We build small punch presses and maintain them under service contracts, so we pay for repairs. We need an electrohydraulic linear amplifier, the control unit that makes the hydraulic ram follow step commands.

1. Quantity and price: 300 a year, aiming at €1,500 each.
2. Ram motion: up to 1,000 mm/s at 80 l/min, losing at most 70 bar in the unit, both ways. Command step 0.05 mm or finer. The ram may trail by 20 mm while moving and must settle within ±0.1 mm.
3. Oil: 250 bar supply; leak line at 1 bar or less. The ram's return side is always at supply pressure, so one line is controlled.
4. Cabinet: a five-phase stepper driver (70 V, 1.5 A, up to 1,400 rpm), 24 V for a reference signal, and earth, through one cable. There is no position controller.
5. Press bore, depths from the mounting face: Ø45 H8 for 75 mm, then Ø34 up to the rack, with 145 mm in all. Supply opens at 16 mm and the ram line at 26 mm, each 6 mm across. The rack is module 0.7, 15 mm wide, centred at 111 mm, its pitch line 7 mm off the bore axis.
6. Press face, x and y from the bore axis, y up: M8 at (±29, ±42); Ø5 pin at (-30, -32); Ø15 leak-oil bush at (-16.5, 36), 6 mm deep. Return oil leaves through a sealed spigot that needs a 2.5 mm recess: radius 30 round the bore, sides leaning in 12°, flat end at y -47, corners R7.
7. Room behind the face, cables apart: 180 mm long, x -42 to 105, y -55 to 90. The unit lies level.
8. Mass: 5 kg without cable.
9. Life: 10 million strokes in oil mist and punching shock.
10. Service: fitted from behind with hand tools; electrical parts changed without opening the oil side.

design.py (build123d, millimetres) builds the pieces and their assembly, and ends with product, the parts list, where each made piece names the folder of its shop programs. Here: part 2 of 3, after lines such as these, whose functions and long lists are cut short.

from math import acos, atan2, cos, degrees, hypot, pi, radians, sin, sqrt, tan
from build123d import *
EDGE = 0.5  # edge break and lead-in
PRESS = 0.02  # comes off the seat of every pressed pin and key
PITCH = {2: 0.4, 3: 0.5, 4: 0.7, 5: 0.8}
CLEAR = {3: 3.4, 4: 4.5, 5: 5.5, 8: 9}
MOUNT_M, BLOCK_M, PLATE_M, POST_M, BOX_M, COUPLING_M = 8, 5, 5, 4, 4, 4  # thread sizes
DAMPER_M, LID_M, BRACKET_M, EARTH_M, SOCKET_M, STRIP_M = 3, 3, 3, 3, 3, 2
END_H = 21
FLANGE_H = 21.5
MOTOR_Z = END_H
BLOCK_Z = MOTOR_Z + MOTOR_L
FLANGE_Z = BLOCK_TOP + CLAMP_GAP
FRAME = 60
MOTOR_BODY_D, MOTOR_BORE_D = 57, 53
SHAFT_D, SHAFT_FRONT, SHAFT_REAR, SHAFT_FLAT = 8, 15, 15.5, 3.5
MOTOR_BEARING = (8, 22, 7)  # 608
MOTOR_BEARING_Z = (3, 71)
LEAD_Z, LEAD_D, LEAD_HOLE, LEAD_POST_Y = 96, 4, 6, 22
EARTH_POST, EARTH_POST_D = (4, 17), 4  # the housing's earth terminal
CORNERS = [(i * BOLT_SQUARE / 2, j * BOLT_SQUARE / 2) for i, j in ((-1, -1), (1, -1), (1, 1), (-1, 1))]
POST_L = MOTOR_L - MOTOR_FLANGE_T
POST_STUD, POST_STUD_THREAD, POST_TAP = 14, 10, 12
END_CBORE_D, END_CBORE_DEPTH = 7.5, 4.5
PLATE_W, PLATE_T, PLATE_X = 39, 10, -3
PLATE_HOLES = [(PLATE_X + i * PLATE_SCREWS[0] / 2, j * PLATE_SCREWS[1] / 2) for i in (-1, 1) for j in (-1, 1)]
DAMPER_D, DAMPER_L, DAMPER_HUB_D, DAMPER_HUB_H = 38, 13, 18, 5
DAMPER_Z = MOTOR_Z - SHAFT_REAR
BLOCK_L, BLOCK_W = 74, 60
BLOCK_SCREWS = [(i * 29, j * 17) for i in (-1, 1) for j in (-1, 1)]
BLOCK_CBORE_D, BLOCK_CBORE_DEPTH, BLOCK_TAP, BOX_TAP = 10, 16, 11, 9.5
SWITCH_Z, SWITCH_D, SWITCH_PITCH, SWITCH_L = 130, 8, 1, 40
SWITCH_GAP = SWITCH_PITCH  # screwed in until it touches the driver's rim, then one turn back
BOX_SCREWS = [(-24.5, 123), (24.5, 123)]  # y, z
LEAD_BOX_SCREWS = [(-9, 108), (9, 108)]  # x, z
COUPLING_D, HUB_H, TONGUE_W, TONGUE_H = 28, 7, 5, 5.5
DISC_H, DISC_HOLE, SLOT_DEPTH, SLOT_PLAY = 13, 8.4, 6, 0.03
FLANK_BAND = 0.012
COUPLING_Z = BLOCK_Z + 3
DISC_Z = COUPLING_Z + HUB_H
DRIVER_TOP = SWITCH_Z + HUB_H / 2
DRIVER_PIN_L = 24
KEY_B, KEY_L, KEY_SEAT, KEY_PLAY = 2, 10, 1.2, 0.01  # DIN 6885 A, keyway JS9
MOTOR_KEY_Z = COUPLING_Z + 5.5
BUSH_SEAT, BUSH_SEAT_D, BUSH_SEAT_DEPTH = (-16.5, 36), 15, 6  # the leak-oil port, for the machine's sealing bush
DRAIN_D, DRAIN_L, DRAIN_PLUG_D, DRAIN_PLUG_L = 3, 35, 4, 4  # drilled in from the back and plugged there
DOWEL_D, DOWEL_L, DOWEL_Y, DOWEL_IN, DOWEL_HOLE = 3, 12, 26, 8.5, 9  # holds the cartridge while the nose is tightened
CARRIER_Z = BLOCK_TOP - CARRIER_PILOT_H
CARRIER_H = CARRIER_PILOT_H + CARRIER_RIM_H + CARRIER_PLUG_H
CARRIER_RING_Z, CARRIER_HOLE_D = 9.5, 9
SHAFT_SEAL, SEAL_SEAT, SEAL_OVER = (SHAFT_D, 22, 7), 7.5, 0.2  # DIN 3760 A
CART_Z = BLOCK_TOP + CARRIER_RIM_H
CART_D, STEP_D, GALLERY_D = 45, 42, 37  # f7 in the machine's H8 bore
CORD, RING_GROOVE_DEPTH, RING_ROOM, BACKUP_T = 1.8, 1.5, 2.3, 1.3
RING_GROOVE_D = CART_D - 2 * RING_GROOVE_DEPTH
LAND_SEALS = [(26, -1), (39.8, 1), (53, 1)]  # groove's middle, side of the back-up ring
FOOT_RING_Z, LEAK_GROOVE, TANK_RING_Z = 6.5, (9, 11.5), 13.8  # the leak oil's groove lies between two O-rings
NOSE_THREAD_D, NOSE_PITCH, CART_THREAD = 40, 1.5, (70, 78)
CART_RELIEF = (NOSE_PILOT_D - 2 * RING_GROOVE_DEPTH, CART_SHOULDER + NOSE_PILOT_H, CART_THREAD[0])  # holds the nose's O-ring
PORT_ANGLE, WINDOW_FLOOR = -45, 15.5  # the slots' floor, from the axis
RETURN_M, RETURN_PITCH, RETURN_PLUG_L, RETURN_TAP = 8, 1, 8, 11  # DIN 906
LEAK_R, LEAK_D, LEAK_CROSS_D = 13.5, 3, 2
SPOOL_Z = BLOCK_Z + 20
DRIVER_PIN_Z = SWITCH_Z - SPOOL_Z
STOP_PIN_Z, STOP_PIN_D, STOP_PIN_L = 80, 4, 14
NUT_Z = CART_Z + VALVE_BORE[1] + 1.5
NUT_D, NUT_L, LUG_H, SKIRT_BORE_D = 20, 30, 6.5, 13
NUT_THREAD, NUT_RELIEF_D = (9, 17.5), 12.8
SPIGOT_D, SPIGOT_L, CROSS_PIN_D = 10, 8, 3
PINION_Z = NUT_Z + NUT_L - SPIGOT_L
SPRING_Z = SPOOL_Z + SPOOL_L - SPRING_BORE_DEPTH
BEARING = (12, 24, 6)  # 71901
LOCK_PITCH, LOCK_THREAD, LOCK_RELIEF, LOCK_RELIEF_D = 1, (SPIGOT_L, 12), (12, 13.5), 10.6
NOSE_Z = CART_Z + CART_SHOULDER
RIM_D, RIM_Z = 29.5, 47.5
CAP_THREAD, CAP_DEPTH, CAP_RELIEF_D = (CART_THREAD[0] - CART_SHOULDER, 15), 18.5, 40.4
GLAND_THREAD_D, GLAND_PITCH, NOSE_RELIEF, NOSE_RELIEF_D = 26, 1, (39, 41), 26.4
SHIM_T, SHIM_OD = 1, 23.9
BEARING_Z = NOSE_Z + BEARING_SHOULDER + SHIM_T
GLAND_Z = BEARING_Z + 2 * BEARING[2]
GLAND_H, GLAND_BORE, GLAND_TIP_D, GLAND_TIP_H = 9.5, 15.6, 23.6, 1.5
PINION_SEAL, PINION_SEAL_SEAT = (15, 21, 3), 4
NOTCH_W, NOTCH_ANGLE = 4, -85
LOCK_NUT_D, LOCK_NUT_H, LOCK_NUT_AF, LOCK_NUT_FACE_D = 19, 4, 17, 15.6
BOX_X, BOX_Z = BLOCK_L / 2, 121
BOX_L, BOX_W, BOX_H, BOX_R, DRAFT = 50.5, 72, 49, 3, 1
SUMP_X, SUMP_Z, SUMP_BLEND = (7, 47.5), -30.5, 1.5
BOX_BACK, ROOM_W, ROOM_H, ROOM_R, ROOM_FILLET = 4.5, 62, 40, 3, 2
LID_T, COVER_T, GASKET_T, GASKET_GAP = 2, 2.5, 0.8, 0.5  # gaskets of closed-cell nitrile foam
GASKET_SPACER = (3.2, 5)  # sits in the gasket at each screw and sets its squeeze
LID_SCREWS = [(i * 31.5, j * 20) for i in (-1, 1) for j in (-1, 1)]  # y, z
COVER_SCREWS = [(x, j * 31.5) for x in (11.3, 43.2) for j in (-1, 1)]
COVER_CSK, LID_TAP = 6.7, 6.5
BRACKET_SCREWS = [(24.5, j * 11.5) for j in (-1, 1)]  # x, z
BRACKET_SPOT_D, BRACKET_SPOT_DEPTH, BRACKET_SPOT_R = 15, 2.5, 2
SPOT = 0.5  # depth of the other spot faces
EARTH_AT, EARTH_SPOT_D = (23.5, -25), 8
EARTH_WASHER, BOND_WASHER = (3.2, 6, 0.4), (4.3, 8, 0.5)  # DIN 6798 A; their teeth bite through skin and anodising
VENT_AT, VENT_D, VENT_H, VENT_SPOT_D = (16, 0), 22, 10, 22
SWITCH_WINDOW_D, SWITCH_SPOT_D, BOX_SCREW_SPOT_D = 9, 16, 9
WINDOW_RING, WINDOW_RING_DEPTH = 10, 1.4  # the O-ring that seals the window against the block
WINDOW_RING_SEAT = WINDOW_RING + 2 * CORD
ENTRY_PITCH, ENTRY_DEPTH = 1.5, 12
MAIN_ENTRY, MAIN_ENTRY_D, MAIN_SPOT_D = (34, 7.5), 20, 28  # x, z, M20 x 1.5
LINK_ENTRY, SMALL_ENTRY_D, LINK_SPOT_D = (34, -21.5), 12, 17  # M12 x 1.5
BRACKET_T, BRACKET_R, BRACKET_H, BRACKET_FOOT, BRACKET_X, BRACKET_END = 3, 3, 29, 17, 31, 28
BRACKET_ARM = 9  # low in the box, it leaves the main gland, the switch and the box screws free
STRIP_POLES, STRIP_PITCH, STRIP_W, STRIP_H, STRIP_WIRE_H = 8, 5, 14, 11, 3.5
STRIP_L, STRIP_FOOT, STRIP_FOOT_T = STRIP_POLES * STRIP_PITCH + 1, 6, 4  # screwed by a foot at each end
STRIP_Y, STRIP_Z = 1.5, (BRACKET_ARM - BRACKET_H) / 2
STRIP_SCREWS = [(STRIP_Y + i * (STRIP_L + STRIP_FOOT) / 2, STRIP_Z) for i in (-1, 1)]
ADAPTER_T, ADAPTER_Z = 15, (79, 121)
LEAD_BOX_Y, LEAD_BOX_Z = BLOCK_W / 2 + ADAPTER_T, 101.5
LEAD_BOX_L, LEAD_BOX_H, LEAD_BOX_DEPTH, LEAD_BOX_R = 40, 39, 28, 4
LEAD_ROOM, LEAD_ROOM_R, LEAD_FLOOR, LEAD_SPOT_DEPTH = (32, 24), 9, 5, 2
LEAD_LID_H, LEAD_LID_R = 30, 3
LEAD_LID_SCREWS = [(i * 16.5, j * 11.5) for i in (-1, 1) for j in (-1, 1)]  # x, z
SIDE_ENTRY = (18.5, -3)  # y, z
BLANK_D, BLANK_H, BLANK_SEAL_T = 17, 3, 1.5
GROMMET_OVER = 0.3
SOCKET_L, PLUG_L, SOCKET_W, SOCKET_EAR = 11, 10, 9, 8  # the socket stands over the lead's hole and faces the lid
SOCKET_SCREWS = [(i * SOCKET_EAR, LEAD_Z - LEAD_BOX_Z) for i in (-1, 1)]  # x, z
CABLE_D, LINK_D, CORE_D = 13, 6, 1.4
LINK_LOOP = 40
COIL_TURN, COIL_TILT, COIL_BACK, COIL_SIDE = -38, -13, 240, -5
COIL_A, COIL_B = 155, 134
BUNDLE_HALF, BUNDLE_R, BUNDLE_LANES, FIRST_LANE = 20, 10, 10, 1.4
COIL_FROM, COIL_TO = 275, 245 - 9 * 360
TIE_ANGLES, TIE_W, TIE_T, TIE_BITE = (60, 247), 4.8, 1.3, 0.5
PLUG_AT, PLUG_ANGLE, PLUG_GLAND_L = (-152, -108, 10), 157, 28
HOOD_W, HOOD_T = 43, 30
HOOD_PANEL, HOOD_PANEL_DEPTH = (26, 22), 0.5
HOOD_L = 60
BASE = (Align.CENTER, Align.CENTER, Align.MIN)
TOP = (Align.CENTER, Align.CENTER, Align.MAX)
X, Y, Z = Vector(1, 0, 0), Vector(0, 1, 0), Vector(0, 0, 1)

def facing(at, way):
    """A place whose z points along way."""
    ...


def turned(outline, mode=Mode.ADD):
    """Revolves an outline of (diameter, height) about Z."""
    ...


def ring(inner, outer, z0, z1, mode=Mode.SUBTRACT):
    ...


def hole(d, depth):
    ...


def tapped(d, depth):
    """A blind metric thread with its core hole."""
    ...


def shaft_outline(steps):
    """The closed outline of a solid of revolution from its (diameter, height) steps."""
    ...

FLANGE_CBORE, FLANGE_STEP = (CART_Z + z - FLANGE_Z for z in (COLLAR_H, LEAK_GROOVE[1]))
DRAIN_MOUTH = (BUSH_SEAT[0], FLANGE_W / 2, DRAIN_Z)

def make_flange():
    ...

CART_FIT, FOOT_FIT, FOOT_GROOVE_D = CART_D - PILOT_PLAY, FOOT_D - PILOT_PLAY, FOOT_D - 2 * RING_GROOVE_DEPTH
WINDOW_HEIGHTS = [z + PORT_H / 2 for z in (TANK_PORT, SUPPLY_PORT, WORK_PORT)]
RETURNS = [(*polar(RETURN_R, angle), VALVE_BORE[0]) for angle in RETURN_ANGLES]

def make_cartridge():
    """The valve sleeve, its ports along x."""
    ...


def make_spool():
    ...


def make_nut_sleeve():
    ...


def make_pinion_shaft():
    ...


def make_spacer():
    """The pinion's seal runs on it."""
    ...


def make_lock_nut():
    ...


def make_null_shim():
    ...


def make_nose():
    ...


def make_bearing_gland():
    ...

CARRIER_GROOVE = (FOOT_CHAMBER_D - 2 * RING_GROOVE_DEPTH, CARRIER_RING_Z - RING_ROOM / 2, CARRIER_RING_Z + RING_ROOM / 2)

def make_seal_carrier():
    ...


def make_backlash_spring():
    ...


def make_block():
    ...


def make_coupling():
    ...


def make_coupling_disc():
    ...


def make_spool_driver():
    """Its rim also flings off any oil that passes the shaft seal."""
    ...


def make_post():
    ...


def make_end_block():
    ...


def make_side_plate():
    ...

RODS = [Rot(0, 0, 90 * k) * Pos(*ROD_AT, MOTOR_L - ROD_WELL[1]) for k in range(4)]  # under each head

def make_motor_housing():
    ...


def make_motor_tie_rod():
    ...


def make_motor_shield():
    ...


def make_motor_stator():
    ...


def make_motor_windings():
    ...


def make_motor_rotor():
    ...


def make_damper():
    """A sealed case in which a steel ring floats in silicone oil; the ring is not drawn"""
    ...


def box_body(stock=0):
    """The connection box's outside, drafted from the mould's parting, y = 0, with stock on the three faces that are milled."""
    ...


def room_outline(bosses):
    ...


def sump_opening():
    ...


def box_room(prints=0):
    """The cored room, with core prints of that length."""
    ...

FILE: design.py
def screw_well():
    with BuildPart(mode=Mode.PRIVATE) as well:
        Cylinder(BRACKET_SPOT_D / 2, BRACKET_SPOT_DEPTH, align=TOP)
        fillet(well.edges().group_by(Axis.Z)[0], BRACKET_SPOT_R)
    return well.part


def make_connection_box():
    well = screw_well()
    with BuildPart() as box:
        add(box_body())
        add(box_room(), mode=Mode.SUBTRACT)
        with Locations(*[facing((x, -BOX_W / 2, z), -Y) for x, z in BRACKET_SCREWS]):
            add(well, mode=Mode.SUBTRACT)
            hole(CLEAR[BRACKET_M], 6)
        for at, d, spot in ((EARTH_AT, EARTH_M, EARTH_SPOT_D), (VENT_AT, SMALL_ENTRY_D, VENT_SPOT_D)):
            with Locations((*at, BOX_H / 2 + 1)):
                hole(spot, 1 + SPOT)
                hole(d, 6)
        for (x, z), d, spot in ((MAIN_ENTRY, MAIN_ENTRY_D, MAIN_SPOT_D), (LINK_ENTRY, SMALL_ENTRY_D, LINK_SPOT_D)):
            with Locations(facing((x, BOX_W / 2, z), Y)):
                hole(spot, SPOT)
                hole(d, ENTRY_DEPTH)
        with Locations(facing((0, 0, SWITCH_Z - BOX_Z), -X)):
            hole(SWITCH_WINDOW_D, BOX_BACK + 1)
            hole(WINDOW_RING_SEAT, WINDOW_RING_DEPTH)
        with Locations(facing((BOX_BACK, 0, SWITCH_Z - BOX_Z), X)):
            hole(SWITCH_SPOT_D, SPOT)
        with Locations(*[facing((BOX_BACK, y, z - BOX_Z), X) for y, z in BOX_SCREWS]):
            hole(BOX_SCREW_SPOT_D, SPOT)
            hole(CLEAR[BOX_M], BOX_BACK)
        with Locations(*[facing((BOX_L, y, z), X) for y, z in LID_SCREWS], *[facing((x, y, SUMP_Z), -Z) for x, y in COVER_SCREWS]):
            tapped(LID_M, LID_TAP)
    return box.part


def plate_outline(length, width, radius, screws, centre=(0, 0), window=None):
    """A lid or, with a window, its gasket."""
    with BuildSketch(mode=Mode.PRIVATE) as outline:
        with Locations(centre):
            RectangleRounded(length, width, radius)
        with Locations(*screws):
            Circle((GASKET_SPACER[1] if window else CLEAR[LID_M]) / 2, mode=Mode.SUBTRACT)
        if window:
            add(window, mode=Mode.SUBTRACT)
    return outline.sketch


def flat_piece(outline, thickness):
    with BuildPart() as piece:
        extrude(outline, amount=thickness, dir=Z)
    return piece.part


def lid_outline(window=None):
    return plate_outline(BOX_W, BOX_H, BOX_R, LID_SCREWS, window=window)


def cover_outline(window=None):
    return plate_outline(SUMP_X[1] - SUMP_X[0], BOX_W, BOX_R, COVER_SCREWS, (sum(SUMP_X) / 2, 0), window)


def lead_room_outline():
    with BuildSketch(mode=Mode.PRIVATE) as room:
        RectangleRounded(*LEAD_ROOM, LEAD_ROOM_R)
    return room.sketch


def lead_lid_outline(window=None):
    return plate_outline(LEAD_BOX_L, LEAD_LID_H, LEAD_LID_R, LEAD_LID_SCREWS, window=window)


def make_box_lid():
    return flat_piece(lid_outline(), LID_T)


def make_lid_gasket():
    return flat_piece(lid_outline(room_outline(True)), GASKET_T)


def make_box_cover():
    with BuildPart() as cover:
        extrude(cover_outline(), amount=COVER_T, dir=Z)
        with Locations((0, 0, COVER_T)), Locations(*COVER_SCREWS):
            Cone(CLEAR[LID_M] / 2, COVER_CSK / 2, (COVER_CSK - CLEAR[LID_M]) / 2, align=TOP, mode=Mode.SUBTRACT)
    return cover.part


def make_cover_gasket():
    return flat_piece(cover_outline(sump_opening()), GASKET_T)


def make_lead_box_lid():
    return flat_piece(lead_lid_outline(), LID_T)


def make_lead_box_gasket():
    return flat_piece(lead_lid_outline(lead_room_outline()), GASKET_T)


def make_terminal_bracket():
    """In the connection box's coordinates."""
    wall, face = -ROOM_W / 2, BRACKET_X + BRACKET_T
    with BuildPart() as bracket:
        with BuildSketch():
            Polygon((BRACKET_FOOT, wall), (face, wall), (face, BRACKET_END), (BRACKET_X, BRACKET_END),
                    (BRACKET_X, wall + BRACKET_T), (BRACKET_FOOT, wall + BRACKET_T), align=None)
        extrude(amount=BRACKET_H / 2, both=True)
        for corner, radius in (((face, wall), BRACKET_R + BRACKET_T), ((BRACKET_X, wall + BRACKET_T), BRACKET_R)):
            fillet(bracket.edges().filter_by(Axis.Z).sort_by_distance(corner)[0], radius)
        with Locations((BRACKET_X - BRACKET_R, 0, BRACKET_ARM - BRACKET_H / 2)):
            Box(BOX_L, BOX_W, BRACKET_H, align=(Align.MIN, Align.CENTER, Align.MIN), mode=Mode.SUBTRACT)
        with Locations(*[facing((x, wall, z), -Y) for x, z in BRACKET_SCREWS]):
            hole(BRACKET_M, BRACKET_T)
        with Locations(*[facing((face, y, z), X) for y, z in STRIP_SCREWS]):
            hole(STRIP_M, BRACKET_T)
    return bracket.part


ADAPTER_HOLES = [*((x, z - LEAD_BOX_Z, CLEAR[BOX_M]) for x, z in LEAD_BOX_SCREWS), (0, LEAD_Z - LEAD_BOX_Z, LEAD_HOLE)]  # x, z, diameter


def make_adapter_plate():
    """In the lead box's coordinates."""
    with BuildPart() as plate:
        with Locations((0, 0, ADAPTER_Z[0] - LEAD_BOX_Z)):
            Box(LEAD_BOX_L, ADAPTER_T, ADAPTER_Z[1] - ADAPTER_Z[0], align=(Align.CENTER, Align.MAX, Align.MIN))
        for x, z, d in ADAPTER_HOLES:
            with Locations(facing((x, 0, z), Y)):
                hole(d, ADAPTER_T)
    return plate.part


def make_lead_box():
    with BuildPart() as box:
        Box(LEAD_BOX_L, LEAD_BOX_DEPTH, LEAD_BOX_H, align=(Align.CENTER, Align.MIN, Align.CENTER))
        fillet(box.edges().filter_by(Axis.X).group_by(Axis.Y)[-1], LEAD_BOX_R)
        extrude(Plane.XZ.offset(-LEAD_FLOOR) * lead_room_outline(), amount=LEAD_BOX_DEPTH, dir=Y, mode=Mode.SUBTRACT)
        with Locations(*[facing((x, LEAD_FLOOR, z - LEAD_BOX_Z), Y) for x, z in LEAD_BOX_SCREWS]):
            hole(CLEAR[BOX_M], LEAD_FLOOR)
            hole(BOX_SCREW_SPOT_D, LEAD_SPOT_DEPTH)
        with Locations(facing((0, LEAD_FLOOR, LEAD_Z - LEAD_BOX_Z), Y)):
            hole(LEAD_HOLE, LEAD_FLOOR)
        with Locations(*[facing((x, LEAD_FLOOR, z), Y) for x, z in SOCKET_SCREWS]):
            hole(SOCKET_M, LEAD_FLOOR)
        with Locations(*[facing((x, LEAD_BOX_DEPTH, z), Y) for x, z in LEAD_LID_SCREWS]):
            tapped(LID_M, LID_TAP)
        with Locations(*[facing((side * LEAD_BOX_L / 2, *SIDE_ENTRY), side * X) for side in (1, -1)]):
            hole(SMALL_ENTRY_D, ENTRY_DEPTH)
    return box.part


# ======== Standard parts

CAP_HEADS = {2: (3.8, 1.5), 3: (5.5, 2.5), 4: (7, 3), 5: (8.5, 4)}  # ISO 4762: head, key


def socket(af, z, depth):
    with BuildSketch(Plane.XY.offset(z), mode=Mode.PRIVATE) as key:
        RegularPolygon(af / 2, 6, major_radius=False)
    extrude(key.sketch, amount=-depth, mode=Mode.SUBTRACT)


def shank(d, length):
    return [(0.76 * d, -length), (d, 0.12 * d - length)]


def make_cap_screw(d, length):
    head, af = CAP_HEADS[d]
    with BuildPart() as screw:
        turned(shaft_outline([*shank(d, length), (d, 0), (head, 0), (head, 0.9 * d), (0.9 * head, d)]))
        socket(af, d, 0.55 * d)
    return screw.part


def make_pan_screw(length):
    with BuildPart() as screw:  # ISO 7045 M3
        turned(shaft_outline([*shank(3, length), (3, 0), (5.6, 0), (5.6, 2.4)]))
        fillet(screw.faces().sort_by(Axis.Z)[-1].edges(), 1.3)
        with Locations((0, 0, 2.4)), PolarLocations(0, 2, angular_range=180):
            Box(3, 0.7, 1.5, align=TOP, mode=Mode.SUBTRACT)
    return screw.part


def make_countersunk_screw(length):
    with BuildPart() as screw:  # ISO 10642 M3
        turned(shaft_outline([*shank(3, length), (3, (3 - COVER_CSK) / 2), (COVER_CSK, 0)]))
        socket(2, 0, 1.3)
    return screw.part


def make_set_screw(d, length):
    with BuildPart() as screw:
        turned(shaft_outline([*shank(d, length), (d, 0)]))
        socket(d / 2, 0, 2)
    return screw.part


def hexagon(af, z, height):
    with BuildPart(mode=Mode.PRIVATE) as prism:
        turned(shaft_outline([(af, z), (1.16 * af, z + 0.04 * af), (1.16 * af, z + height - 0.04 * af), (af, z + height)]))
        with BuildSketch(Plane.XY.offset(z)):
            RegularPolygon(af / 2 + 0.01, 6, major_radius=False)
        extrude(amount=height, mode=Mode.INTERSECT)
    return prism.part


def make_nut(d, af, height):
    with BuildPart() as nut:
        add(hexagon(af, 0, height))
        ring(0, d, 0, height)
    return nut.part


def make_ring(inner, outer, height):
    with BuildPart() as piece:
        ring(inner, outer, 0, height, Mode.ADD)
    return piece.part


def make_serrated_washer(inner, outer, height):
    """As it lies pressed flat."""
    with BuildPart() as washer:
        with BuildSketch():
            Circle(outer / 2)
            Circle(inner / 2, mode=Mode.SUBTRACT)
            with PolarLocations(outer / 2, 9):
                Rectangle((outer - inner) / 2, height, mode=Mode.SUBTRACT)
        extrude(amount=height)
    return washer.part


def make_o_ring(bore):
    with BuildPart() as o_ring:
        Torus((bore + CORD) / 2, CORD / 2)
    return o_ring.part


def make_dowel(d, length):
    with BuildPart() as pin:
        turned(shaft_outline([(d - 0.6, 0), (d, 0.3), (d, length - 0.3), (d - 0.6, length)]))
    return pin.part


def make_spring_pin(length):
    with BuildPart() as pin:  # ISO 8752, 3.3 across when free and drawn as it sits
        add(make_dowel(CROSS_PIN_D, length))
        ring(0, CROSS_PIN_D - 1.2, 0, length)
        with Locations((0, -CROSS_PIN_D / 2, 0)):
            Box(0.36, CROSS_PIN_D, length, align=BASE, mode=Mode.SUBTRACT)
    return pin.part


def make_return_plug():
    with BuildPart() as plug:
        Cylinder(RETURN_M / 2, RETURN_PLUG_L, align=TOP)  # the thread's 1:16 taper is drawn parallel
        chamfer(plug.edges().filter_by(GeomType.CIRCLE), 0.6 * RETURN_PITCH)
        socket(RETURN_M / 2, 0, RETURN_PLUG_L / 2)
    return plug.part


def make_drain_plug():
    """A cup that its ball has spread."""
    d, ball = DRAIN_PLUG_D + PRESS, 0.7 * DRAIN_PLUG_D
    with BuildPart() as plug:
        turned(shaft_outline([(d - 0.6, -DRAIN_PLUG_L), (d, 0.3 - DRAIN_PLUG_L), (d, 0)]))
        hole(ball - 0.2, ball / 2)
        with Locations((0, 0, -0.6 * ball)):
            Sphere(ball / 2)
    return plug.part


def make_key():
    with BuildPart() as key:
        with BuildSketch():
            SlotOverall(KEY_L, KEY_B)
        extrude(amount=KEY_B)
    return key.part


def make_inner_ring(bore, outside, width):
    return make_ring(bore, bore + 0.32 * (outside - bore), width)


def make_outer_ring(bore, outside, width):
    # Balls and cage are one band on the outer ring
    inner, race = bore + 0.32 * (outside - bore) + 0.06, outside - 0.28 * (outside - bore)
    with BuildPart() as outer:
        turned([(inner, 0.3), (race, 0.3), (race, 0), (outside, 0), (outside, width), (race, width), (race, width - 0.3), (inner, width - 0.3)])
    return outer.part


def make_shaft_seal(shaft, outside, width):
    """Its back on z = 0, the oil above."""
    room = outside + SEAL_OVER - shaft
    case = [(0.93, 0), (1, 0.1), (1, 0.9), (0.93, 1), (0.76, 1), (0.72, 0.95), (0.72, 0.28)]
    lip = [(0.3, 0.28), (0.25, 0.42), (0.3, 0.56), (0.3, 0.76), (0.36, 0.8), (0.36, 0.88), (0.3, 0.95), (0.23, 0.95), (-0.02, 0.72), (0.205, 0.28), (0.22, 0)]
    with BuildPart() as seal:
        turned([(shaft + a * room, b * width) for a, b in case + lip])
    return seal.part


def make_switch():
    """Its sensing face on z = 0."""
    with BuildPart() as switch:
        turned(shaft_outline([(SWITCH_D - 1, 0), (SWITCH_D, EDGE), (SWITCH_D, SWITCH_L - 2), (SWITCH_D - 1.5, SWITCH_L - 2), (SWITCH_D - 1.5, SWITCH_L)]))
    return switch.part


# thread, its length, spanner, height, hexagon's height, neck, seal, cable
MAIN_GLAND = (MAIN_ENTRY_D, 7, 24, 24, 5.8, 20.5, 16.9, CABLE_D)
LINK_GLAND = (SMALL_ENTRY_D, 6, 14, 19, 4.6, 11.6, 9.1, LINK_D)


def make_gland_body(d, thread, af, height, hex_h, neck, seal, cable):
    with BuildPart() as body:
        add(hexagon(af, 0, hex_h))
        turned(shaft_outline([(d - 1.4, -thread), (d, 0.7 - thread), (d, 0.5), (neck, 0.5), (neck, 0.66 * height)]))
        turned(shaft_outline([(cable + 1.5, -thread), (cable + 1.5, hex_h), (seal, hex_h), (seal, height)]), Mode.SUBTRACT)
    return body.part


def make_gland_seal(d, thread, af, height, hex_h, neck, seal, cable):
    with BuildPart() as insert:
        turned([(cable, hex_h), (seal - 0.1, hex_h), (seal - 0.1, 0.7 * height), (cable + 1.2, 0.93 * height), (cable, 0.93 * height)])
    return insert.part


def make_gland_nut(d, thread, af, height, hex_h, neck, seal, cable):
    low = hex_h + 1
    with BuildPart() as nut:
        turned(shaft_outline([(0.96 * af, low + 1), (0.96 * af, height)]))
        fillet(nut.faces().sort_by(Axis.Z)[-1].edges(), 0.18 * af)
        add(hexagon(af, low, 0.64 * height - low))
        turned(shaft_outline([(neck, low), (neck, 0.67 * height), (seal, 0.7 * height + 0.1), (cable + 1.4, 0.93 * height),
                              (cable + 1.4, height)]), Mode.SUBTRACT)
    return nut.part


PLUG_THREAD_L = 4.5


def make_blanking_plug():
    length = PLUG_THREAD_L + BLANK_SEAL_T
    with BuildPart() as plug:
        turned(shaft_outline([(SMALL_ENTRY_D - 1.4, -length), (SMALL_ENTRY_D, 0.7 - length), (SMALL_ENTRY_D, 0), (BLANK_D, 0), (BLANK_D, BLANK_H)]))
        fillet(plug.faces().sort_by(Axis.Z)[-1].edges(), 2)
        with Locations(Location((0, 0, BLANK_H + 9), (90, 0, 0))):
            Cylinder(11, 1.6, mode=Mode.SUBTRACT)
    return plug.part


def make_vent_plug():
    with BuildPart() as vent:
        turned(shaft_outline([(SMALL_ENTRY_D - 1.4, -PLUG_THREAD_L), (SMALL_ENTRY_D, 0.7 - PLUG_THREAD_L), (SMALL_ENTRY_D, 0), (15, 0), (15, 5),
                              (VENT_D, 5), (VENT_D, VENT_H + 1)]))
        fillet(vent.faces().sort_by(Axis.Z)[-1].edges(), 2)
        add(hexagon(17, 0, 4))
        ring(0, 7, -PLUG_THREAD_L, VENT_H - 3)
    return vent.part


STRIP_TUBE_D, STRIP_CLAMP_Y = 3, 3.7
STRIP_BODY_H = 2 * STRIP_WIRE_H


def make_strip_housing():
    with BuildPart() as housing:
        Box(STRIP_L, STRIP_W, STRIP_BODY_H, align=BASE)
        Box(STRIP_L + 2 * STRIP_FOOT, STRIP_FOOT, STRIP_FOOT_T, align=BASE)
        with GridLocations(STRIP_PITCH, 1, STRIP_POLES, 1):
            with GridLocations(1, 2 * STRIP_CLAMP_Y, 1, 2):
                Cylinder(2.3, STRIP_H, align=BASE)
                with Locations((0, 0, STRIP_H)):
                    hole(3.1, STRIP_H - STRIP_WIRE_H)
            with Locations(facing((0, STRIP_W / 2, STRIP_WIRE_H), Y)):
                hole(STRIP_TUBE_D + 0.06, STRIP_W)
        with Locations((0, 0, STRIP_FOOT_T)), GridLocations(STRIP_L + STRIP_FOOT, 1, 2, 1):
            hole(2.2, STRIP_FOOT_T)
    return housing.part


def make_strip_clamps():
    with BuildPart() as clamps:
        with GridLocations(STRIP_PITCH, 1, STRIP_POLES, 1):
            with Locations((0, 0, STRIP_WIRE_H)), GridLocations(1, 2 * STRIP_CLAMP_Y, 1, 2):
                Cylinder(1, 4, align=BASE)
                with Locations((0, 0, 4)):
                    Cylinder(1.4, 1.6, align=BASE)
            with Locations(facing((0, 0, STRIP_WIRE_H), Y)):
                Cylinder(STRIP_TUBE_D / 2, STRIP_W - 3)
                Cylinder(1.1, STRIP_W, mode=Mode.SUBTRACT)
    return clamps.part


LUG_T, LUG_BARREL, LUG_L = 0.75, 3.3, 12


def make_earth_lug():
    with BuildPart() as lug:
        with BuildSketch():
            Circle(2.85)
            with Locations((3, 0)):
                Rectangle(6, 2.8)
            Circle(1.6, mode=Mode.SUBTRACT)
        extrude(amount=LUG_T)
        with BuildSketch(Plane.YZ.offset(5)), Locations((0, LUG_BARREL / 2)):
            Circle(LUG_BARREL / 2)
            Circle(LUG_BARREL / 2 - LUG_T - 0.05, mode=Mode.SUBTRACT)
        extrude(amount=LUG_L - 5)
    return lug.part


SOCKET_FOOT_T, SOCKET_DEPTH = 3.5, 6


def keyed_square(side, z):
    with BuildSketch(Plane.XY.offset(z), mode=Mode.PRIVATE) as square:
        Rectangle(side, side)
        chamfer(square.vertices().group_by(Axis.Y)[-1], 1.5)
    return square.sketch


def make_motor_socket():
    """Six poles, keyed, on a foot; the lead's crimped contacts clip in from below."""
    with BuildPart() as body:
        with BuildSketch():
            SlotCenterToCenter(2 * SOCKET_EAR, 6)
            with GridLocations(2 * SOCKET_EAR, 1, 2, 1):
                Circle(CLEAR[SOCKET_M] / 2, mode=Mode.SUBTRACT)
        extrude(amount=SOCKET_FOOT_T)
        Box(SOCKET_W, SOCKET_W, SOCKET_L, align=BASE)
        extrude(keyed_square(SOCKET_W - 2, SOCKET_L), amount=-SOCKET_DEPTH, mode=Mode.SUBTRACT)
    return body.part


def make_motor_plug():
    """Its cores leave toward -x."""
    with BuildPart() as plug:
        Box(SOCKET_W, SOCKET_W, PLUG_L, align=BASE)
        extrude(keyed_square(SOCKET_W - 2.06, 0), amount=-SOCKET_DEPTH)
    return plug.part


def make_plug_gland():
    """The cable enters at z = 0."""
    with BuildPart() as gland:
        ring(0, 22, 1, PLUG_GLAND_L, Mode.ADD)
        ring(0, MAIN_ENTRY_D, PLUG_GLAND_L, PLUG_GLAND_L + 5, Mode.ADD)
        for af, z, height in ((23, 0, 8), (24, 11, 6), (26, 21, PLUG_GLAND_L - 21)):
            add(hexagon(af, z, height))
        ring(0, CABLE_D, 0, PLUG_GLAND_L + 5)
    return gland.part


def make_plug_hood():
    with BuildPart() as hood:
        with BuildSketch():
            RectangleRounded(HOOD_W, HOOD_T, 2.5)
        extrude(amount=HOOD_L)
        chamfer(hood.faces().sort_by(Axis.Z)[0].edges(), 1)
        with Locations((-HOOD_W / 2 - 2, 0, 9)):  # the latch's guard
            Box(6, 16, HOOD_L - 12, align=BASE)
            Box(7, 16, 7, align=BASE)
        with Locations(*[facing((0, side * HOOD_T / 2, HOOD_L / 2), side * Y) for side in (1, -1)]):
            Box(*HOOD_PANEL, HOOD_PANEL_DEPTH, align=TOP, mode=Mode.SUBTRACT)
        with Locations((0, 0, HOOD_L)):
            Box(HOOD_W - 6, HOOD_T - 6, HOOD_L - 5, align=TOP, mode=Mode.SUBTRACT)
        ring(0, MAIN_ENTRY_D, 0, 5)
    return hood.part


PLUG_INSERT_L = 22


def make_plug_insert():
    with BuildPart() as insert:
        Box(HOOD_W - 6, HOOD_T - 6, PLUG_INSERT_L, align=BASE)
        with Locations((0, 0, PLUG_INSERT_L)):
            Box(HOOD_W - 10, HOOD_T - 10, 10, align=TOP, mode=Mode.SUBTRACT)
            with Locations((0, 0, -1)), GridLocations(6.5, 9, 5, 2):
                Cylinder(1.25, 9, align=TOP)
    return insert.part


def make_cable_tie():
    """Round the coil's section; the head lies toward -x."""
    width = 2 * (BUNDLE_R - TIE_BITE) + CABLE_D
    length = width + 2 * BUNDLE_HALF
    with BuildPart() as tie:
        with BuildSketch():
            SlotOverall(length + 2 * TIE_T, width + 2 * TIE_T)
            SlotOverall(length, width, mode=Mode.SUBTRACT)
        extrude(amount=TIE_W / 2, both=True)
        with Locations((-length / 2 - 3.3, 0, 0)):
            Box(5.6, 8, 7.9)
    return tie.part


# ======== Cable runs

def bent(points, radius):
    """Points and directions along straight runs joined by bends of that radius."""
    points = [Vector(p) for p in points]
    run = [(points[0], (points[1] - points[0]).normalized())]
    for a, b, c in zip(points, points[1:], points[2:]):
        u, w = (b - a).normalized(), (c - b).normalized()
        half = radians(u.get_angle(w)) / 2
        crown = b + (w - u).normalized() * radius * (1 / cos(half) - 1)
        run += [(b - u * radius * tan(half), u), (crown, (u + w).normalized()), (b + w * radius * tan(half), w)]
    return run + [(points[-1], (points[-1] - points[-2]).normalized())]


def cable(d, finish, run):
    return {"d": d, "finish": finish, "through": [["frame", [round(v, 2) for v in p], [round(v, 3) for v in way]] for p, way in run]}


# The coil stands behind the unit: x to the right, y up, z toward the unit.
COIL_HEIGHT = hypot(COIL_A * sin(radians(COIL_TILT)), COIL_B * cos(radians(COIL_TILT))) + BUNDLE_HALF + BUNDLE_R + CABLE_D / 2
COIL = Plane(Rot(0, 0, COIL_TURN) * Pos(COIL_SIDE, COIL_BACK, COIL_HEIGHT) * Rot(90, 0, 0) * Rot(0, 0, COIL_TILT))


def coil_place(angle):
    """On the bundle's centre line: x outward, z along the bundle."""
    a = radians(angle)
    along = Vector(COIL_A * sin(a), -COIL_B * cos(a), 0)
    return COIL.location * Location(Plane((COIL_A * cos(a), COIL_B * sin(a), 0), Z.cross(along), along))

def coil_point(angle):
    """Each turn lies one lane further round the bundle's section."""
    bend, side = pi * BUNDLE_R, 2 * BUNDLE_HALF
    s = ((COIL_FROM - angle) / 360 + FIRST_LANE) / BUNDLE_LANES * 2 * (bend + side) + bend / 2
    lap, s = divmod(s, bend + side)
    turn = min(s, bend) / BUNDLE_R - pi / 2
    lane = Vector(BUNDLE_HALF + BUNDLE_R * cos(turn) - max(s - bend, 0), BUNDLE_R * sin(turn)) * (-1) ** int(lap)
    return (coil_place(angle) * Pos(lane.X, lane.Y)).position


if __name__ == "__main__":
    box_at = Pos(BOX_X, 0, BOX_Z)
    lead_box_at = Pos(0, LEAD_BOX_Y, LEAD_BOX_Z)
    cover_at = box_at * Pos(0, 0, SUMP_Z - GASKET_GAP) * Rot(180, 0, 0)
    lid_at = box_at * facing((BOX_L + GASKET_GAP, 0, 0), X)
    lead_lid_at = lead_box_at * facing((0, LEAD_BOX_DEPTH + GASKET_GAP, 0), Y)
    plate_places = [facing((0, side * FRAME / 2, END_H / 2), side * Y) for side in (-1, 1)]
    strip_at = box_at * facing((BRACKET_X + BRACKET_T, STRIP_Y, STRIP_Z), X)
    main_gland_at = box_at * facing((MAIN_ENTRY[0], BOX_W / 2 - SPOT, MAIN_ENTRY[1]), Y)
    link_glands_at = [box_at * facing((LINK_ENTRY[0], BOX_W / 2 - SPOT, LINK_ENTRY[1]), Y), lead_box_at * facing((LEAD_BOX_L / 2, *SIDE_ENTRY), X)]
    blank_at = lead_box_at * facing((-LEAD_BOX_L / 2, *SIDE_ENTRY), -X)
    lugs_at = [box_at * Pos(*EARTH_AT, ROOM_H / 2 - EARTH_WASHER[2] - k * LUG_T) * Rot(0, 0, turn) * Rot(180, 0, 0) for k, turn in enumerate((90, 40))]
    socket_at = lead_box_at * facing((0, LEAD_FLOOR, LEAD_Z - LEAD_BOX_Z), Y)
    cartridge_at = Pos(0, 0, CART_Z) * Rot(0, 0, PORT_ANGLE)
    plug_way = Vector(cos(radians(PLUG_ANGLE)), sin(radians(PLUG_ANGLE)), 0)
    plug_at = COIL.location * Location(Plane(PLUG_AT, Z.cross(plug_way), plug_way))
    gasket_at = Pos(0, 0, -(GASKET_GAP + GASKET_T) / 2)  # under its lid, as thick as it is cut
    switch_x = COUPLING_D / 2 + SWITCH_GAP
    bearing_heights = [BEARING_Z, BEARING_Z + BEARING[2]]

    post, side_plate, tie_rod, return_plug, lug = make_post(), make_side_plate(), make_motor_tie_rod(), make_return_plug(), make_earth_lug()
    inner_ring, outer_ring = make_inner_ring(*BEARING), make_outer_ring(*BEARING)
    motor_inner_ring, motor_outer_ring = make_inner_ring(*MOTOR_BEARING), make_outer_ring(*MOTOR_BEARING)
    o_ring, backup_ring = make_o_ring(RING_GROOVE_D), make_ring(RING_GROOVE_D, CART_D, BACKUP_T)
    block_screw, plate_screw, end_screw = make_cap_screw(5, 30), make_cap_screw(5, 16), make_cap_screw(4, 25)
    box_screw, lead_box_screw, earth_washer = make_cap_screw(4, 12), make_cap_screw(4, 25), make_serrated_washer(*EARTH_WASHER)
    bracket_screw, strip_screw, washer = make_cap_screw(3, 8), make_cap_screw(2, 8), make_ring(3.2, 7, 0.5)
    bond_washer, gasket_spacer = make_serrated_washer(*BOND_WASHER), make_ring(*GASKET_SPACER, GASKET_GAP)
    pan_screw, cover_screw, tie = make_pan_screw(8), make_countersunk_screw(8), make_cable_tie()
    link_gland = make_gland_body(*LINK_GLAND), make_gland_seal(*LINK_GLAND), make_gland_nut(*LINK_GLAND)

    assembly = Compound(children=[
        Pos(0, 0, FLANGE_Z) * make_flange(),  # Flange-1
        Pos(0, DOWEL_Y, FLANGE_Z + FLANGE_CBORE + DOWEL_IN - DOWEL_L) * make_dowel(DOWEL_D, DOWEL_L),  # Dowel-1
        Pos(0, 0, FLANGE_Z) * facing(DRAIN_MOUTH, Y) * make_drain_plug(),  # Drain plug-1
        cartridge_at * make_cartridge(),  # Cartridge-1
        *[cartridge_at * facing(at, -Z) * return_plug for at in RETURNS],  # Return plug
        Pos(0, 0, CART_Z + FOOT_RING_Z) * make_o_ring(FOOT_GROOVE_D),  # Foot O-ring-1
        *[Pos(0, 0, CART_Z + z - side * BACKUP_T / 2) * o_ring for z, side in [*LAND_SEALS, (TANK_RING_Z, 0)]],  # O-ring
        *[Pos(0, 0, CART_Z + z + (side * RING_ROOM - BACKUP_T) / 2) * backup_ring for z, side in LAND_SEALS],  # Back-up ring
        Pos(0, 0, CART_Z + sum(CART_RELIEF[1:]) / 2) * make_o_ring(CART_RELIEF[0]),  # Nose O-ring-1
        Pos(0, 0, NOSE_Z) * Rot(0, 0, NOTCH_ANGLE) * make_nose(),  # Nose-1
        Pos(0, 0, BEARING_Z - SHIM_T) * make_null_shim(),  # Null shim-1
        *[Pos(0, 0, z) * outer_ring for z in bearing_heights],  # Bearing outer ring
        *[Pos(0, 0, z) * inner_ring for z in bearing_heights],  # Bearing inner ring
        Pos(0, 0, GLAND_Z) * make_bearing_gland(),  # Bearing gland-1
        facing((0, 0, GLAND_Z + PINION_SEAL_SEAT), -Z) * make_shaft_seal(*PINION_SEAL),  # Pinion seal-1
        Pos(0, 0, PINION_Z) * make_pinion_shaft(),  # Pinion shaft-1
        Pos(0, 0, GLAND_Z) * make_spacer(),  # Spacer-1
        Pos(0, 0, BEARING_Z - LOCK_NUT_H) * make_lock_nut(),  # Lock nut-1
        Pos(0, 0, NUT_Z) * make_nut_sleeve(),  # Nut sleeve-1
        facing((0, -NUT_D / 2, PINION_Z + SPIGOT_L / 2), Y) * make_spring_pin(NUT_D),  # Cross pin-1
        Pos(0, 0, SPRING_Z) * make_backlash_spring(),  # Backlash spring-1
        Pos(0, 0, SPOOL_Z) * make_spool(),  # Spool-1
        facing((NUT_D / 2 - STOP_PIN_L, 0, SPOOL_Z + STOP_PIN_Z), X) * make_dowel(STOP_PIN_D, STOP_PIN_L),  # Stop pin-1
        Plane((0, 0, DRIVER_TOP), Y, -Z).location * make_spool_driver(),  # Spool driver-1
        facing((0, -DRIVER_PIN_L / 2, SPOOL_Z + DRIVER_PIN_Z), Y) * make_spring_pin(DRIVER_PIN_L),  # Driver pin-1
        Pos(0, 0, CARRIER_Z) * make_seal_carrier(),  # Seal carrier-1
        Pos(0, 0, CARRIER_Z + CARRIER_RING_Z) * make_o_ring(CARRIER_GROOVE[0]),  # Carrier O-ring-1
        Pos(0, 0, CARRIER_Z + CARRIER_H - SEAL_SEAT) * make_shaft_seal(*SHAFT_SEAL),  # Shaft seal-1
        Pos(0, 0, BLOCK_Z) * make_block(),  # Block-1
        *[facing((x, y, BLOCK_Z + BLOCK_CBORE_DEPTH), -Z) * block_screw for x, y in BLOCK_SCREWS],  # Block screw
        Pos(0, 0, COUPLING_Z) * make_coupling(),  # Coupling-1
        Pos(0, 0, DISC_Z) * make_coupling_disc(),  # Coupling disc-1
        Plane((KEY_SEAT - SHAFT_D / 2, 0, MOTOR_KEY_Z), Z, -X).location * make_key(),  # Key-1
        facing((SHAFT_D / 2 + 8, 0, COUPLING_Z + HUB_H / 2), X) * make_set_screw(4, 8),  # Coupling set screw-1
        Pos(0, 0, MOTOR_Z) * make_motor_housing(),  # Motor housing-1
        *[Pos(0, 0, MOTOR_Z) * place * tie_rod for place in RODS],  # Motor tie rod
        Pos(0, 0, MOTOR_Z) * make_motor_shield(),  # Motor shield-1
        Pos(0, 0, MOTOR_Z) * make_motor_stator(),  # Motor stator-1
        Pos(0, 0, MOTOR_Z) * make_motor_windings(),  # Motor windings-1
        Pos(0, 0, MOTOR_Z) * make_motor_rotor(),  # Motor rotor-1
        *[Pos(0, 0, MOTOR_Z + z) * motor_outer_ring for z in MOTOR_BEARING_Z],  # Motor bearing outer ring
        *[Pos(0, 0, MOTOR_Z + z) * motor_inner_ring for z in MOTOR_BEARING_Z],  # Motor bearing inner ring
        *[Pos(x, y, MOTOR_Z) * Rot(0, 0, degrees(atan2(y, x)) + 30) * post for x, y in CORNERS],  # Post
        Pos(0, 0, DAMPER_Z) * make_damper(),  # Damper-1
        facing((SHAFT_FLAT + 5, 0, DAMPER_Z + DAMPER_HUB_H / 2), X) * make_set_screw(3, 5),  # Damper set screw-1
        Pos(0, 0, 0) * make_end_block(),  # End block-1
        *[facing((x, y, END_CBORE_DEPTH), -Z) * end_screw for x, y in CORNERS],  # End screw
        *[place * Pos(PLATE_X, 0, 0) * side_plate for place in plate_places],  # Side plate
        *[place * Pos(x, y, PLATE_T) * plate_screw for place in plate_places for x, y in PLATE_HOLES],  # Plate screw
        facing((switch_x, 0, SWITCH_Z), X) * make_switch(),  # Reference switch-1
        facing((BOX_X + BOX_BACK - SPOT, 0, SWITCH_Z), X) * make_nut(SWITCH_D, 13, 4),  # Switch nut-1
        box_at * make_connection_box(),  # Connection box-1
        facing((BOX_X + WINDOW_RING_DEPTH / 2, 0, SWITCH_Z), X) * make_o_ring(WINDOW_RING),  # Window O-ring-1
        *[facing((BOX_X + BOX_BACK - SPOT, y, z), X) * box_screw for y, z in BOX_SCREWS],  # Box screw
        box_at * make_terminal_bracket(),  # Terminal bracket-1
        *[box_at * facing((x, BRACKET_SPOT_DEPTH - BOX_W / 2, z), -Y) * washer for x, z in BRACKET_SCREWS],  # Washer
        *[box_at * facing((x, BRACKET_SPOT_DEPTH - BOX_W / 2 - 0.5, z), -Y) * bracket_screw for x, z in BRACKET_SCREWS],  # Bracket screw
        strip_at * make_strip_housing(),  # Terminal strip housing-1
        strip_at * make_strip_clamps(),  # Terminal strip clamps-1
        *[box_at * facing((BRACKET_X + BRACKET_T + STRIP_FOOT_T, y, z), X) * strip_screw for y, z in STRIP_SCREWS],  # Strip screw
        box_at * Pos(*EARTH_AT, BOX_H / 2 - SPOT) * make_cap_screw(3, 10),  # Earth screw-1
        lugs_at[0] * Pos(0, 0, -EARTH_WASHER[2]) * earth_washer,  # Earth washer-1
        *[place * lug for place in lugs_at],  # Earth lug
        lugs_at[1] * Pos(0, 0, LUG_T) * make_nut(3, 5.5, 2.4),  # Earth nut-1
        box_at * Pos(*VENT_AT, BOX_H / 2 - SPOT) * make_vent_plug(),  # Vent plug-1
        main_gland_at * make_gland_body(*MAIN_GLAND),  # Main gland body-1
        main_gland_at * make_gland_seal(*MAIN_GLAND),  # Main gland seal-1
        main_gland_at * make_gland_nut(*MAIN_GLAND),  # Main gland nut-1
        *[place * link_gland[0] for place in link_glands_at],  # Link gland body
        *[place * link_gland[1] for place in link_glands_at],  # Link gland seal
        *[place * link_gland[2] for place in link_glands_at],  # Link gland nut
        lid_at * gasket_at * make_lid_gasket(),  # Lid gasket-1
        *[lid_at * Pos(x, y, -GASKET_GAP) * gasket_spacer for x, y in LID_SCREWS],  # Gasket spacer
        lid_at * make_box_lid(),  # Box lid-1
        *[lid_at * Pos(x, y, LID_T) * pan_screw for x, y in LID_SCREWS],  # Lid screw
        cover_at * gasket_at * make_cover_gasket(),  # Cover gasket-1
        *[cover_at * Pos(x, y, -GASKET_GAP) * gasket_spacer for x, y in COVER_SCREWS],  # Gasket spacer
        cover_at * make_box_cover(),  # Box cover-1
        *[cover_at * Pos(x, y, COVER_T) * cover_screw for x, y in COVER_SCREWS],  # Cover screw
        lead_box_at * make_adapter_plate(),  # Adapter plate-1
        lead_box_at * make_lead_box(),  # Lead box-1
        facing((0, BLOCK_W / 2, LEAD_Z), Y) * make_ring(LEAD_D, LEAD_HOLE + GROMMET_OVER, ADAPTER_T + LEAD_FLOOR),  # Lead grommet-1
        *[facing((x, LEAD_BOX_Y + LEAD_FLOOR - LEAD_SPOT_DEPTH, z), Y) * bond_washer for x, z in LEAD_BOX_SCREWS],  # Bonding washer
        *[facing((x, LEAD_BOX_Y + LEAD_FLOOR - LEAD_SPOT_DEPTH + BOND_WASHER[2], z), Y) * lead_box_screw for x, z in LEAD_BOX_SCREWS],  # Lead box screw
        socket_at * make_motor_socket(),  # Motor socket-1
        *[lead_box_at * facing((x, LEAD_FLOOR + SOCKET_FOOT_T, z), Y) * bracket_screw for x, z in SOCKET_SCREWS],  # Socket screw
        socket_at * Pos(0, 0, SOCKET_L) * make_motor_plug(),  # Motor plug-1
        blank_at * make_ring(SMALL_ENTRY_D, BLANK_D, BLANK_SEAL_T),  # Plug washer-1
        blank_at * Pos(0, 0, BLANK_SEAL_T) * Rot(0, 0, 65) * make_blanking_plug(),  # Blanking plug-1
        lead_lid_at * gasket_at * make_lead_box_gasket(),  # Lead box gasket-1
        *[lead_lid_at * Pos(x, y, -GASKET_GAP) * gasket_spacer for x, y in LEAD_LID_SCREWS],  # Gasket spacer
        lead_lid_at * make_lead_box_lid(),  # Lead box lid-1
        *[lead_lid_at * Pos(x, y, LID_T) * earth_washer for x, y in LEAD_LID_SCREWS],  # Earth washer
        *[lead_lid_at * Pos(x, y, LID_T + EARTH_WASHER[2]) * pan_screw for x, y in LEAD_LID_SCREWS],  # Lid screw
        plug_at * make_plug_gland(),  # Plug gland-1
        plug_at * Pos(0, 0, PLUG_GLAND_L) * make_plug_hood(),  # Plug hood-1
        plug_at * Pos(0, 0, PLUG_GLAND_L + HOOD_L - PLUG_INSERT_L) * make_plug_insert(),  # Plug insert-1
        *[coil_place(angle) * Rot(0, 0, turn) * tie for angle, turn in zip(TIE_ANGLES, (0, 180))],  # Cable tie
    ])

    def copies(name, count, first=1):
        return [f"{name}-{k}" for k in range(first, first + count)]

    def made(name, material, finish, *threads):
        return {name: {"folder": name.lower().replace(" ", "_"), "material": material, "finish": finish, **({"threads": list(threads)} if threads else {})}}

    def bought(name, sold_as, material, finish, grams, *threads):
        return {name: {"bought": sold_as, "material": material, "finish": finish, "grams": grams, **({"threads": list(threads)} if threads else {})}}

    def thread(male, d, pitch, z0, z1, x=0, y=0):
        return {"male": male, "d": d, "pitch": pitch, "from": [x, y, z0], "to": [x, y, z1]}

    def gland(name, sold_as, sizes, grams):
        d, length, _, height, hex_h, neck, _, _ = sizes
        neck_thread = neck, 1, hex_h + 1, 0.66 * height
        return {**bought(f"{name} body", sold_as, "brass", "nickel-plated", grams[0], thread(True, d, ENTRY_PITCH, 0, -length), thread(True, *neck_thread)),
                **bought(f"{name} seal", sold_as, "rubber", "black", grams[1]),
                **bought(f"{name} nut", sold_as, "brass", "nickel-plated", grams[2], thread(False, *neck_thread))}

    def flanks(*points):
        return {"features": [{"at": list(at), "place": FLANK_BAND} for at in points]}

    def put(names, way=None, travel=0, **more):
        return {"put": [names] if isinstance(names, str) else names, **({"from": list(way), "travel": travel} if way else {}), **more}

    def closing(way, gasket, first_spacer, *layers):
        return [put(names, way, 12) for names in (gasket, copies("Gasket spacer", 4, first_spacer), *layers)]

    # Cable runs. The strip's poles 1 to 5 are the motor's phases, 6 to 8 the reference switch.
    pole_x, strip_z = BOX_X + BRACKET_X + BRACKET_T + STRIP_WIRE_H, BOX_Z + STRIP_Z
    pole_ys = [STRIP_Y + STRIP_PITCH * ((STRIP_POLES - 1) / 2 - k) for k in range(STRIP_POLES)]
    colours = [f"{colour} plastic" for colour in ("blue", "red", "orange", "green", "black", "brown", "white", "grey")]
    core_r, lane = 3.3 * CORE_D, CORE_D + 0.1
    main_in, link_in, lead_out = (place.position for place in (main_gland_at, *link_glands_at))
    main_end, link_end, lead_end = main_in - Y * 8, link_in - Y * 8, lead_out - X * 7  # the jackets' ends
    low = BOX_Z + STRIP_Z - STRIP_W / 2 - 7
    cores = []
    for k, (y, colour) in enumerate(zip(pole_ys, colours)):
        upper, lower = (Vector(pole_x, y, strip_z + side * (STRIP_CLAMP_Y - 1)) for side in (1, -1))
        start = Vector(pole_x - lane * (k % 2), main_end.Y, main_end.Z + lane * (k // 2 - 1.5))
        cores.append(cable(CORE_D, colour, bent([start, (start.X, y, start.Z), upper], core_r)))
        if k < 5:
            start = link_end + Vector(lane * (1 - k % 2), 0, lane * (0.5 - k // 2))
            run = [start, (pole_x, y, start.Z), lower]
        else:
            start = Vector(switch_x + SWITCH_L, lane * (6 - k), SWITCH_Z)
            run = [start, start + X * 6, (start.X + 6, y, low), (pole_x, y, low), lower]
        cores.append(cable(CORE_D, colour, bent(run, core_r)))

    # Protective earth comes to the stud, and goes on from it through the link to the motor
    link_lug, main_lug = ([(place * Pos(LUG_L + out, 0, LUG_BARREL / 2)).position for out in (5, -4)] for place in lugs_at)
    start = main_end + Vector(-2, 0, 4)
    cores.append(cable(CORE_D, "yellow plastic", bent([start, start - Y * 6, *main_lug], core_r)))
    start, rise = link_end - X * lane, Vector(link_lug[1].X, 14, link_lug[1].Z)
    cores.append(cable(CORE_D, "yellow plastic", bent([start, start - Y * 6, (rise.X, rise.Y, strip_z), rise, link_lug[1]], core_r)))

    # In the lead box the link's six cores loop round the plug, with slack to draw it
    for k, colour in enumerate([*colours[:5], "yellow plastic"]):
        out, y = lane * (k % 2 - 0.5), lead_end.Y + lane * (k // 2 - 1)
        near, far, high = SOCKET_W / 2 + 2 + out, -SOCKET_W / 2 - 7 - out, LEAD_Z + 12.5 + out
        run = [(lead_end.X, y, lead_end.Z + out), (near, y, lead_end.Z + out), (near, y, high), (far, y, high), (far, y, LEAD_Z - out), (1 - SOCKET_W / 2, y, LEAD_Z - out)]
        cores.append(cable(CORE_D, colour, bent(run, core_r)))

    motor_lead = [(Vector(0, LEAD_POST_Y, LEAD_Z), Y), (socket_at.position + Y, Y)]
    start = Vector(LEAD_D / 2 - CORE_D / 2, MOTOR_BORE_D / 2, LEAD_Z)
    cores.append(cable(CORE_D, "yellow plastic", bent([start, (start.X, LEAD_POST_Y + 1, LEAD_Z), (*EARTH_POST, LEAD_Z)], core_r)))
    down = lead_out + Vector(LINK_LOOP, 0, -LINK_LOOP)  # the link hangs in a loop behind the unit
    back = down + Vector(5, LINK_LOOP + 5, 0)
    link = bent([lead_end, lead_out + X * LINK_LOOP, down, back, (link_in.X, back.Y, link_in.Z), link_end], 3.2 * LINK_D)

    entry = coil_point(COIL_FROM)
    main = bent([main_end, main_in + Y * 66, entry + COIL.x_dir * 85 + COIL.y_dir * 30 + COIL.z_dir * 40, entry], 3.6 * CABLE_D)[:-2]
    main += [(coil_point(a), (coil_point(a - 1) - coil_point(a + 1)).normalized()) for a in range(COIL_FROM, COIL_TO - 1, -30)]
    plug_axis = Plane(plug_at)
    main += [(plug_axis.origin + plug_axis.z_dir * z, plug_axis.z_dir) for z in (0, PLUG_GLAND_L + HOOD_L - PLUG_INSERT_L)]

    MOTOR = "five-phase hybrid stepper motor VRDM 568/50, 60 mm frame, 70 V, 1.5 A, 1 N m, 500 steps a turn, front shaft with keyseat, rear shaft with flat"
    SPINDLE_BEARING = "angular contact ball bearing 71901, 12 x 24 x 6, matched pair"
    STRIP = "terminal strip with end feet, 8 poles, pitch 5, 1.5 mm2, 250 V, 10 A"
    CONNECTOR = "crimp connector, 5 poles and earth, keyed, angled plug, 250 V, 5 A"
    PLUG = "rectangular industrial plug, 10 poles, 250 V, 10 A, with hood and M20 gland"
    HARDENED_PIN = "hardened steel, 60 HRC", "ground steel"
    SPRING_PIN = {"material": "spring steel", "finish": "oiled spring steel", "flexible": True}
    SUPPLY_BAR, LEAK_BAR = 250, 1
    CASE_STEEL, TURNING_STEEL = "case-hardening steel 16MnCr5", "free-cutting steel 11SMnPb30"
    motor_copies = ["Motor housing-1", "Motor shield-1", "Motor stator-1", "Motor windings-1", "Motor rotor-1",
                    *copies("Motor tie rod", 4), *copies("Motor bearing outer ring", 2), *copies("Motor bearing inner ring", 2)]
    on_axis = {"at": [0, 0, NUT_Z + NUT_THREAD[0]], "axis": [0, 0, 1]}
    tank, supply, work = (list((cartridge_at * Pos(WINDOW_FLOOR - 1, 0, z)).position) for z in WINDOW_HEIGHTS)
    sides = [(i * (COUPLING_D + DISC_HOLE) / 4, j / 2) for i in (-1, 1) for j in (-1, 1)]  # the bore parts each tongue and slot in two
    slot_w = TONGUE_W + SLOT_PLAY
    tongue = flanks(*[(r, half * TONGUE_W, HUB_H + TONGUE_H / 2) for r, half in sides])
    slots = flanks(*[at for r, half in sides for at in ((r, half * slot_w, SLOT_DEPTH / 2), (half * slot_w, r, DISC_H - SLOT_DEPTH / 2))])
    nut_chamber, leak_port = [0, -LEAK_R, NUT_Z + LUG_H], [*BUSH_SEAT, FLANGE_Z + FLANGE_H - BUSH_SEAT_DEPTH - 1]

    product = {
        "name": "Electrohydraulic linear amplifier",
        "yearly": 300,
        "part_of": "punch press",
        "stands": False,
        # Four M8 socket screws hold the flange, put in from the motor's side. The machine's bore squeezes the three outer O-rings
        # by 17 %, and its spigot, with the face seal, enters the flange's recess. The unit lies level across the ram with the
        # leak-oil port on top, so the end chambers, filled on the test stand, keep thread, bearings and seals in oil.
        "mounted": ["Flange-1"],
        "pieces": {
            **made("Flange", "steel C45", "#55534f phosphated steel"),
            **made("Cartridge", CASE_STEEL, "ground steel", thread(True, NOSE_THREAD_D, NOSE_PITCH, *CART_THREAD),
                   *[thread(False, RETURN_M, RETURN_PITCH, z, z + RETURN_TAP, x, y) for x, y, z in RETURNS]),
            **made("Spool", CASE_STEEL, "ground steel"),
            **made("Nut sleeve", "phosphor bronze", "bronze"),
            **made("Pinion shaft", CASE_STEEL, "steel", thread(True, BEARING[0], LOCK_PITCH, *LOCK_THREAD)),
            **made("Spacer", "steel C45", "ground steel"),
            **made("Lock nut", "steel C45", "steel", thread(False, BEARING[0], LOCK_PITCH, 0, LOCK_NUT_H)),
            **made("Null shim", "steel C45", "ground steel"),
            **made("Nose", "steel C45", "blackened steel", thread(False, NOSE_THREAD_D, NOSE_PITCH, *CAP_THREAD),
                   thread(False, GLAND_THREAD_D, GLAND_PITCH, NOSE_RELIEF[1], RIM_Z)),
            **made("Bearing gland", "steel C45", "blackened steel", thread(True, GLAND_THREAD_D, GLAND_PITCH, GLAND_TIP_H, GLAND_H)),
            **made("Seal carrier", TURNING_STEEL, "steel"),
            **made("Backlash spring", "spring steel", "spring steel"),
            **made("Block", "aluminium 6061-T6", "anodised aluminium", *[thread(False, POST_M, PITCH[POST_M], 0, BLOCK_TAP, x, y) for x, y in CORNERS]),
            **made("Coupling", "alloy steel 42CrMo4", "steel"),
            **made("Coupling disc", "acetal (POM)", "black plastic"),
            **made("Spool driver", "alloy steel 42CrMo4", "steel"),
            **made("Post", TURNING_STEEL, "blackened steel", thread(True, POST_M, PITCH[POST_M], POST_L + POST_STUD - POST_STUD_THREAD, POST_L + POST_STUD)),
            **made("End block", "steel C45", "#8f8d88 nickel-plated"),
            **made("Side plate", "steel C45", "#8f8d88 nickel-plated"),
            **made("Connection box", "aluminium A356", "cast aluminium"),
            **made("Box lid", "aluminium 5052-H32", "aluminium"),
            **made("Box cover", "aluminium 5052-H32", "aluminium"),
            **made("Lid gasket", "foam", "black rubber"),
            **made("Cover gasket", "foam", "black rubber"),
            **made("Terminal bracket", "galvanised steel DX51D", "zinc steel"),
            **made("Adapter plate", "aluminium 6061-T6", "aluminium"),
            **made("Lead box", "aluminium 6061-T6", "#161616 anodised"),
            **made("Lead box lid", "aluminium 5052-H32", "#161616 anodised"),
            **made("Lead box gasket", "foam", "black rubber"),
            **bought("Motor housing", MOTOR, "aluminium", "black paint", 204),
            **bought("Motor tie rod", MOTOR, "steel", "zinc steel", 4),
            **bought("Motor shield", MOTOR, "aluminium", "black paint", 30),
            **bought("Motor stator", MOTOR, "electrical steel", "steel", 310),
            **bought("Motor windings", MOTOR, "copper", "copper", 150),
            **bought("Motor rotor", MOTOR, "steel", "steel", 275),
            **bought("Motor bearing outer ring", MOTOR, "bearing steel", "steel", 8),
            **bought("Motor bearing inner ring", MOTOR, "bearing steel", "steel", 4),
            **bought("Damper", "viscous inertia damper for stepper motors, sealed, 38 x 13, bore 8", "steel", "zinc steel", 65,
                     {"male": False, "d": DAMPER_M, "pitch": PITCH[DAMPER_M], "from": [DAMPER_HUB_D / 2, 0, DAMPER_HUB_H / 2], "to": [0, 0, DAMPER_HUB_H / 2]}),
            **bought("Bearing outer ring", SPINDLE_BEARING, "bearing steel", "steel", 7),
            **bought("Bearing inner ring", SPINDLE_BEARING, "bearing steel", "steel", 4),
            "O-ring": {"bought": "ORING 42x1.8", "material": "rubber NBR", "finish": "black rubber"},
            "Foot O-ring": {"bought": "ORING 43x1.8", "material": "rubber NBR", "finish": "black rubber"},
            "Nose O-ring": {"bought": "ORING 38x1.8", "material": "rubber NBR", "finish": "black rubber"},
            "Carrier O-ring": {"bought": "ORING 31x1.8", "material": "rubber NBR", "finish": "black rubber"},
            "Window O-ring": {"bought": "ORING 10x1.8", "material": "rubber NBR", "finish": "black rubber"},
            # The back-up rings are drawn closed; their scarf cut opens to pass the lands
            "Back-up ring": {"bought": "scarf-cut PTFE back-up ring 42 x 45 x 1.3", "material": "PTFE", "finish": "white plastic", "grams": 0.6, "flexible": True},
            **bought("Shaft seal", "rotary shaft seal 8 x 22 x 7, pressure type, 10 bar, FKM", "rubber FKM", "black rubber", 5),
            **bought("Pinion seal", "rotary shaft seal 15 x 21 x 3, type G, NBR", "rubber NBR", "black rubber", 1),
            **bought("Return plug", "taper screw plug DIN906 M8x1, steel, hexagon socket 4", "mild steel S235", "blackened steel", 2.5,
                     thread(True, RETURN_M, RETURN_PITCH, 0, -RETURN_PLUG_L)),
            **bought("Drain plug", "ball expander sealing plug 4 x 4, steel, 350 bar", "steel", "zinc steel", 0.3),
            **bought("Dowel", "hardened dowel pin 3 m6 x 12, steel, ISO 8734", *HARDENED_PIN, 0.67),
            **bought("Stop pin", "hardened dowel pin 4 m6 x 14, steel, ISO 8734", *HARDENED_PIN, 1.38),
            "Cross pin": {"bought": "slotted spring pin ISO 8752 3 x 20, heavy duty, 6.32 kN", "grams": 0.66, **SPRING_PIN},
            "Driver pin": {"bought": "slotted spring pin ISO 8752 3 x 24, heavy duty, 6.32 kN", "grams": 0.8, **SPRING_PIN},
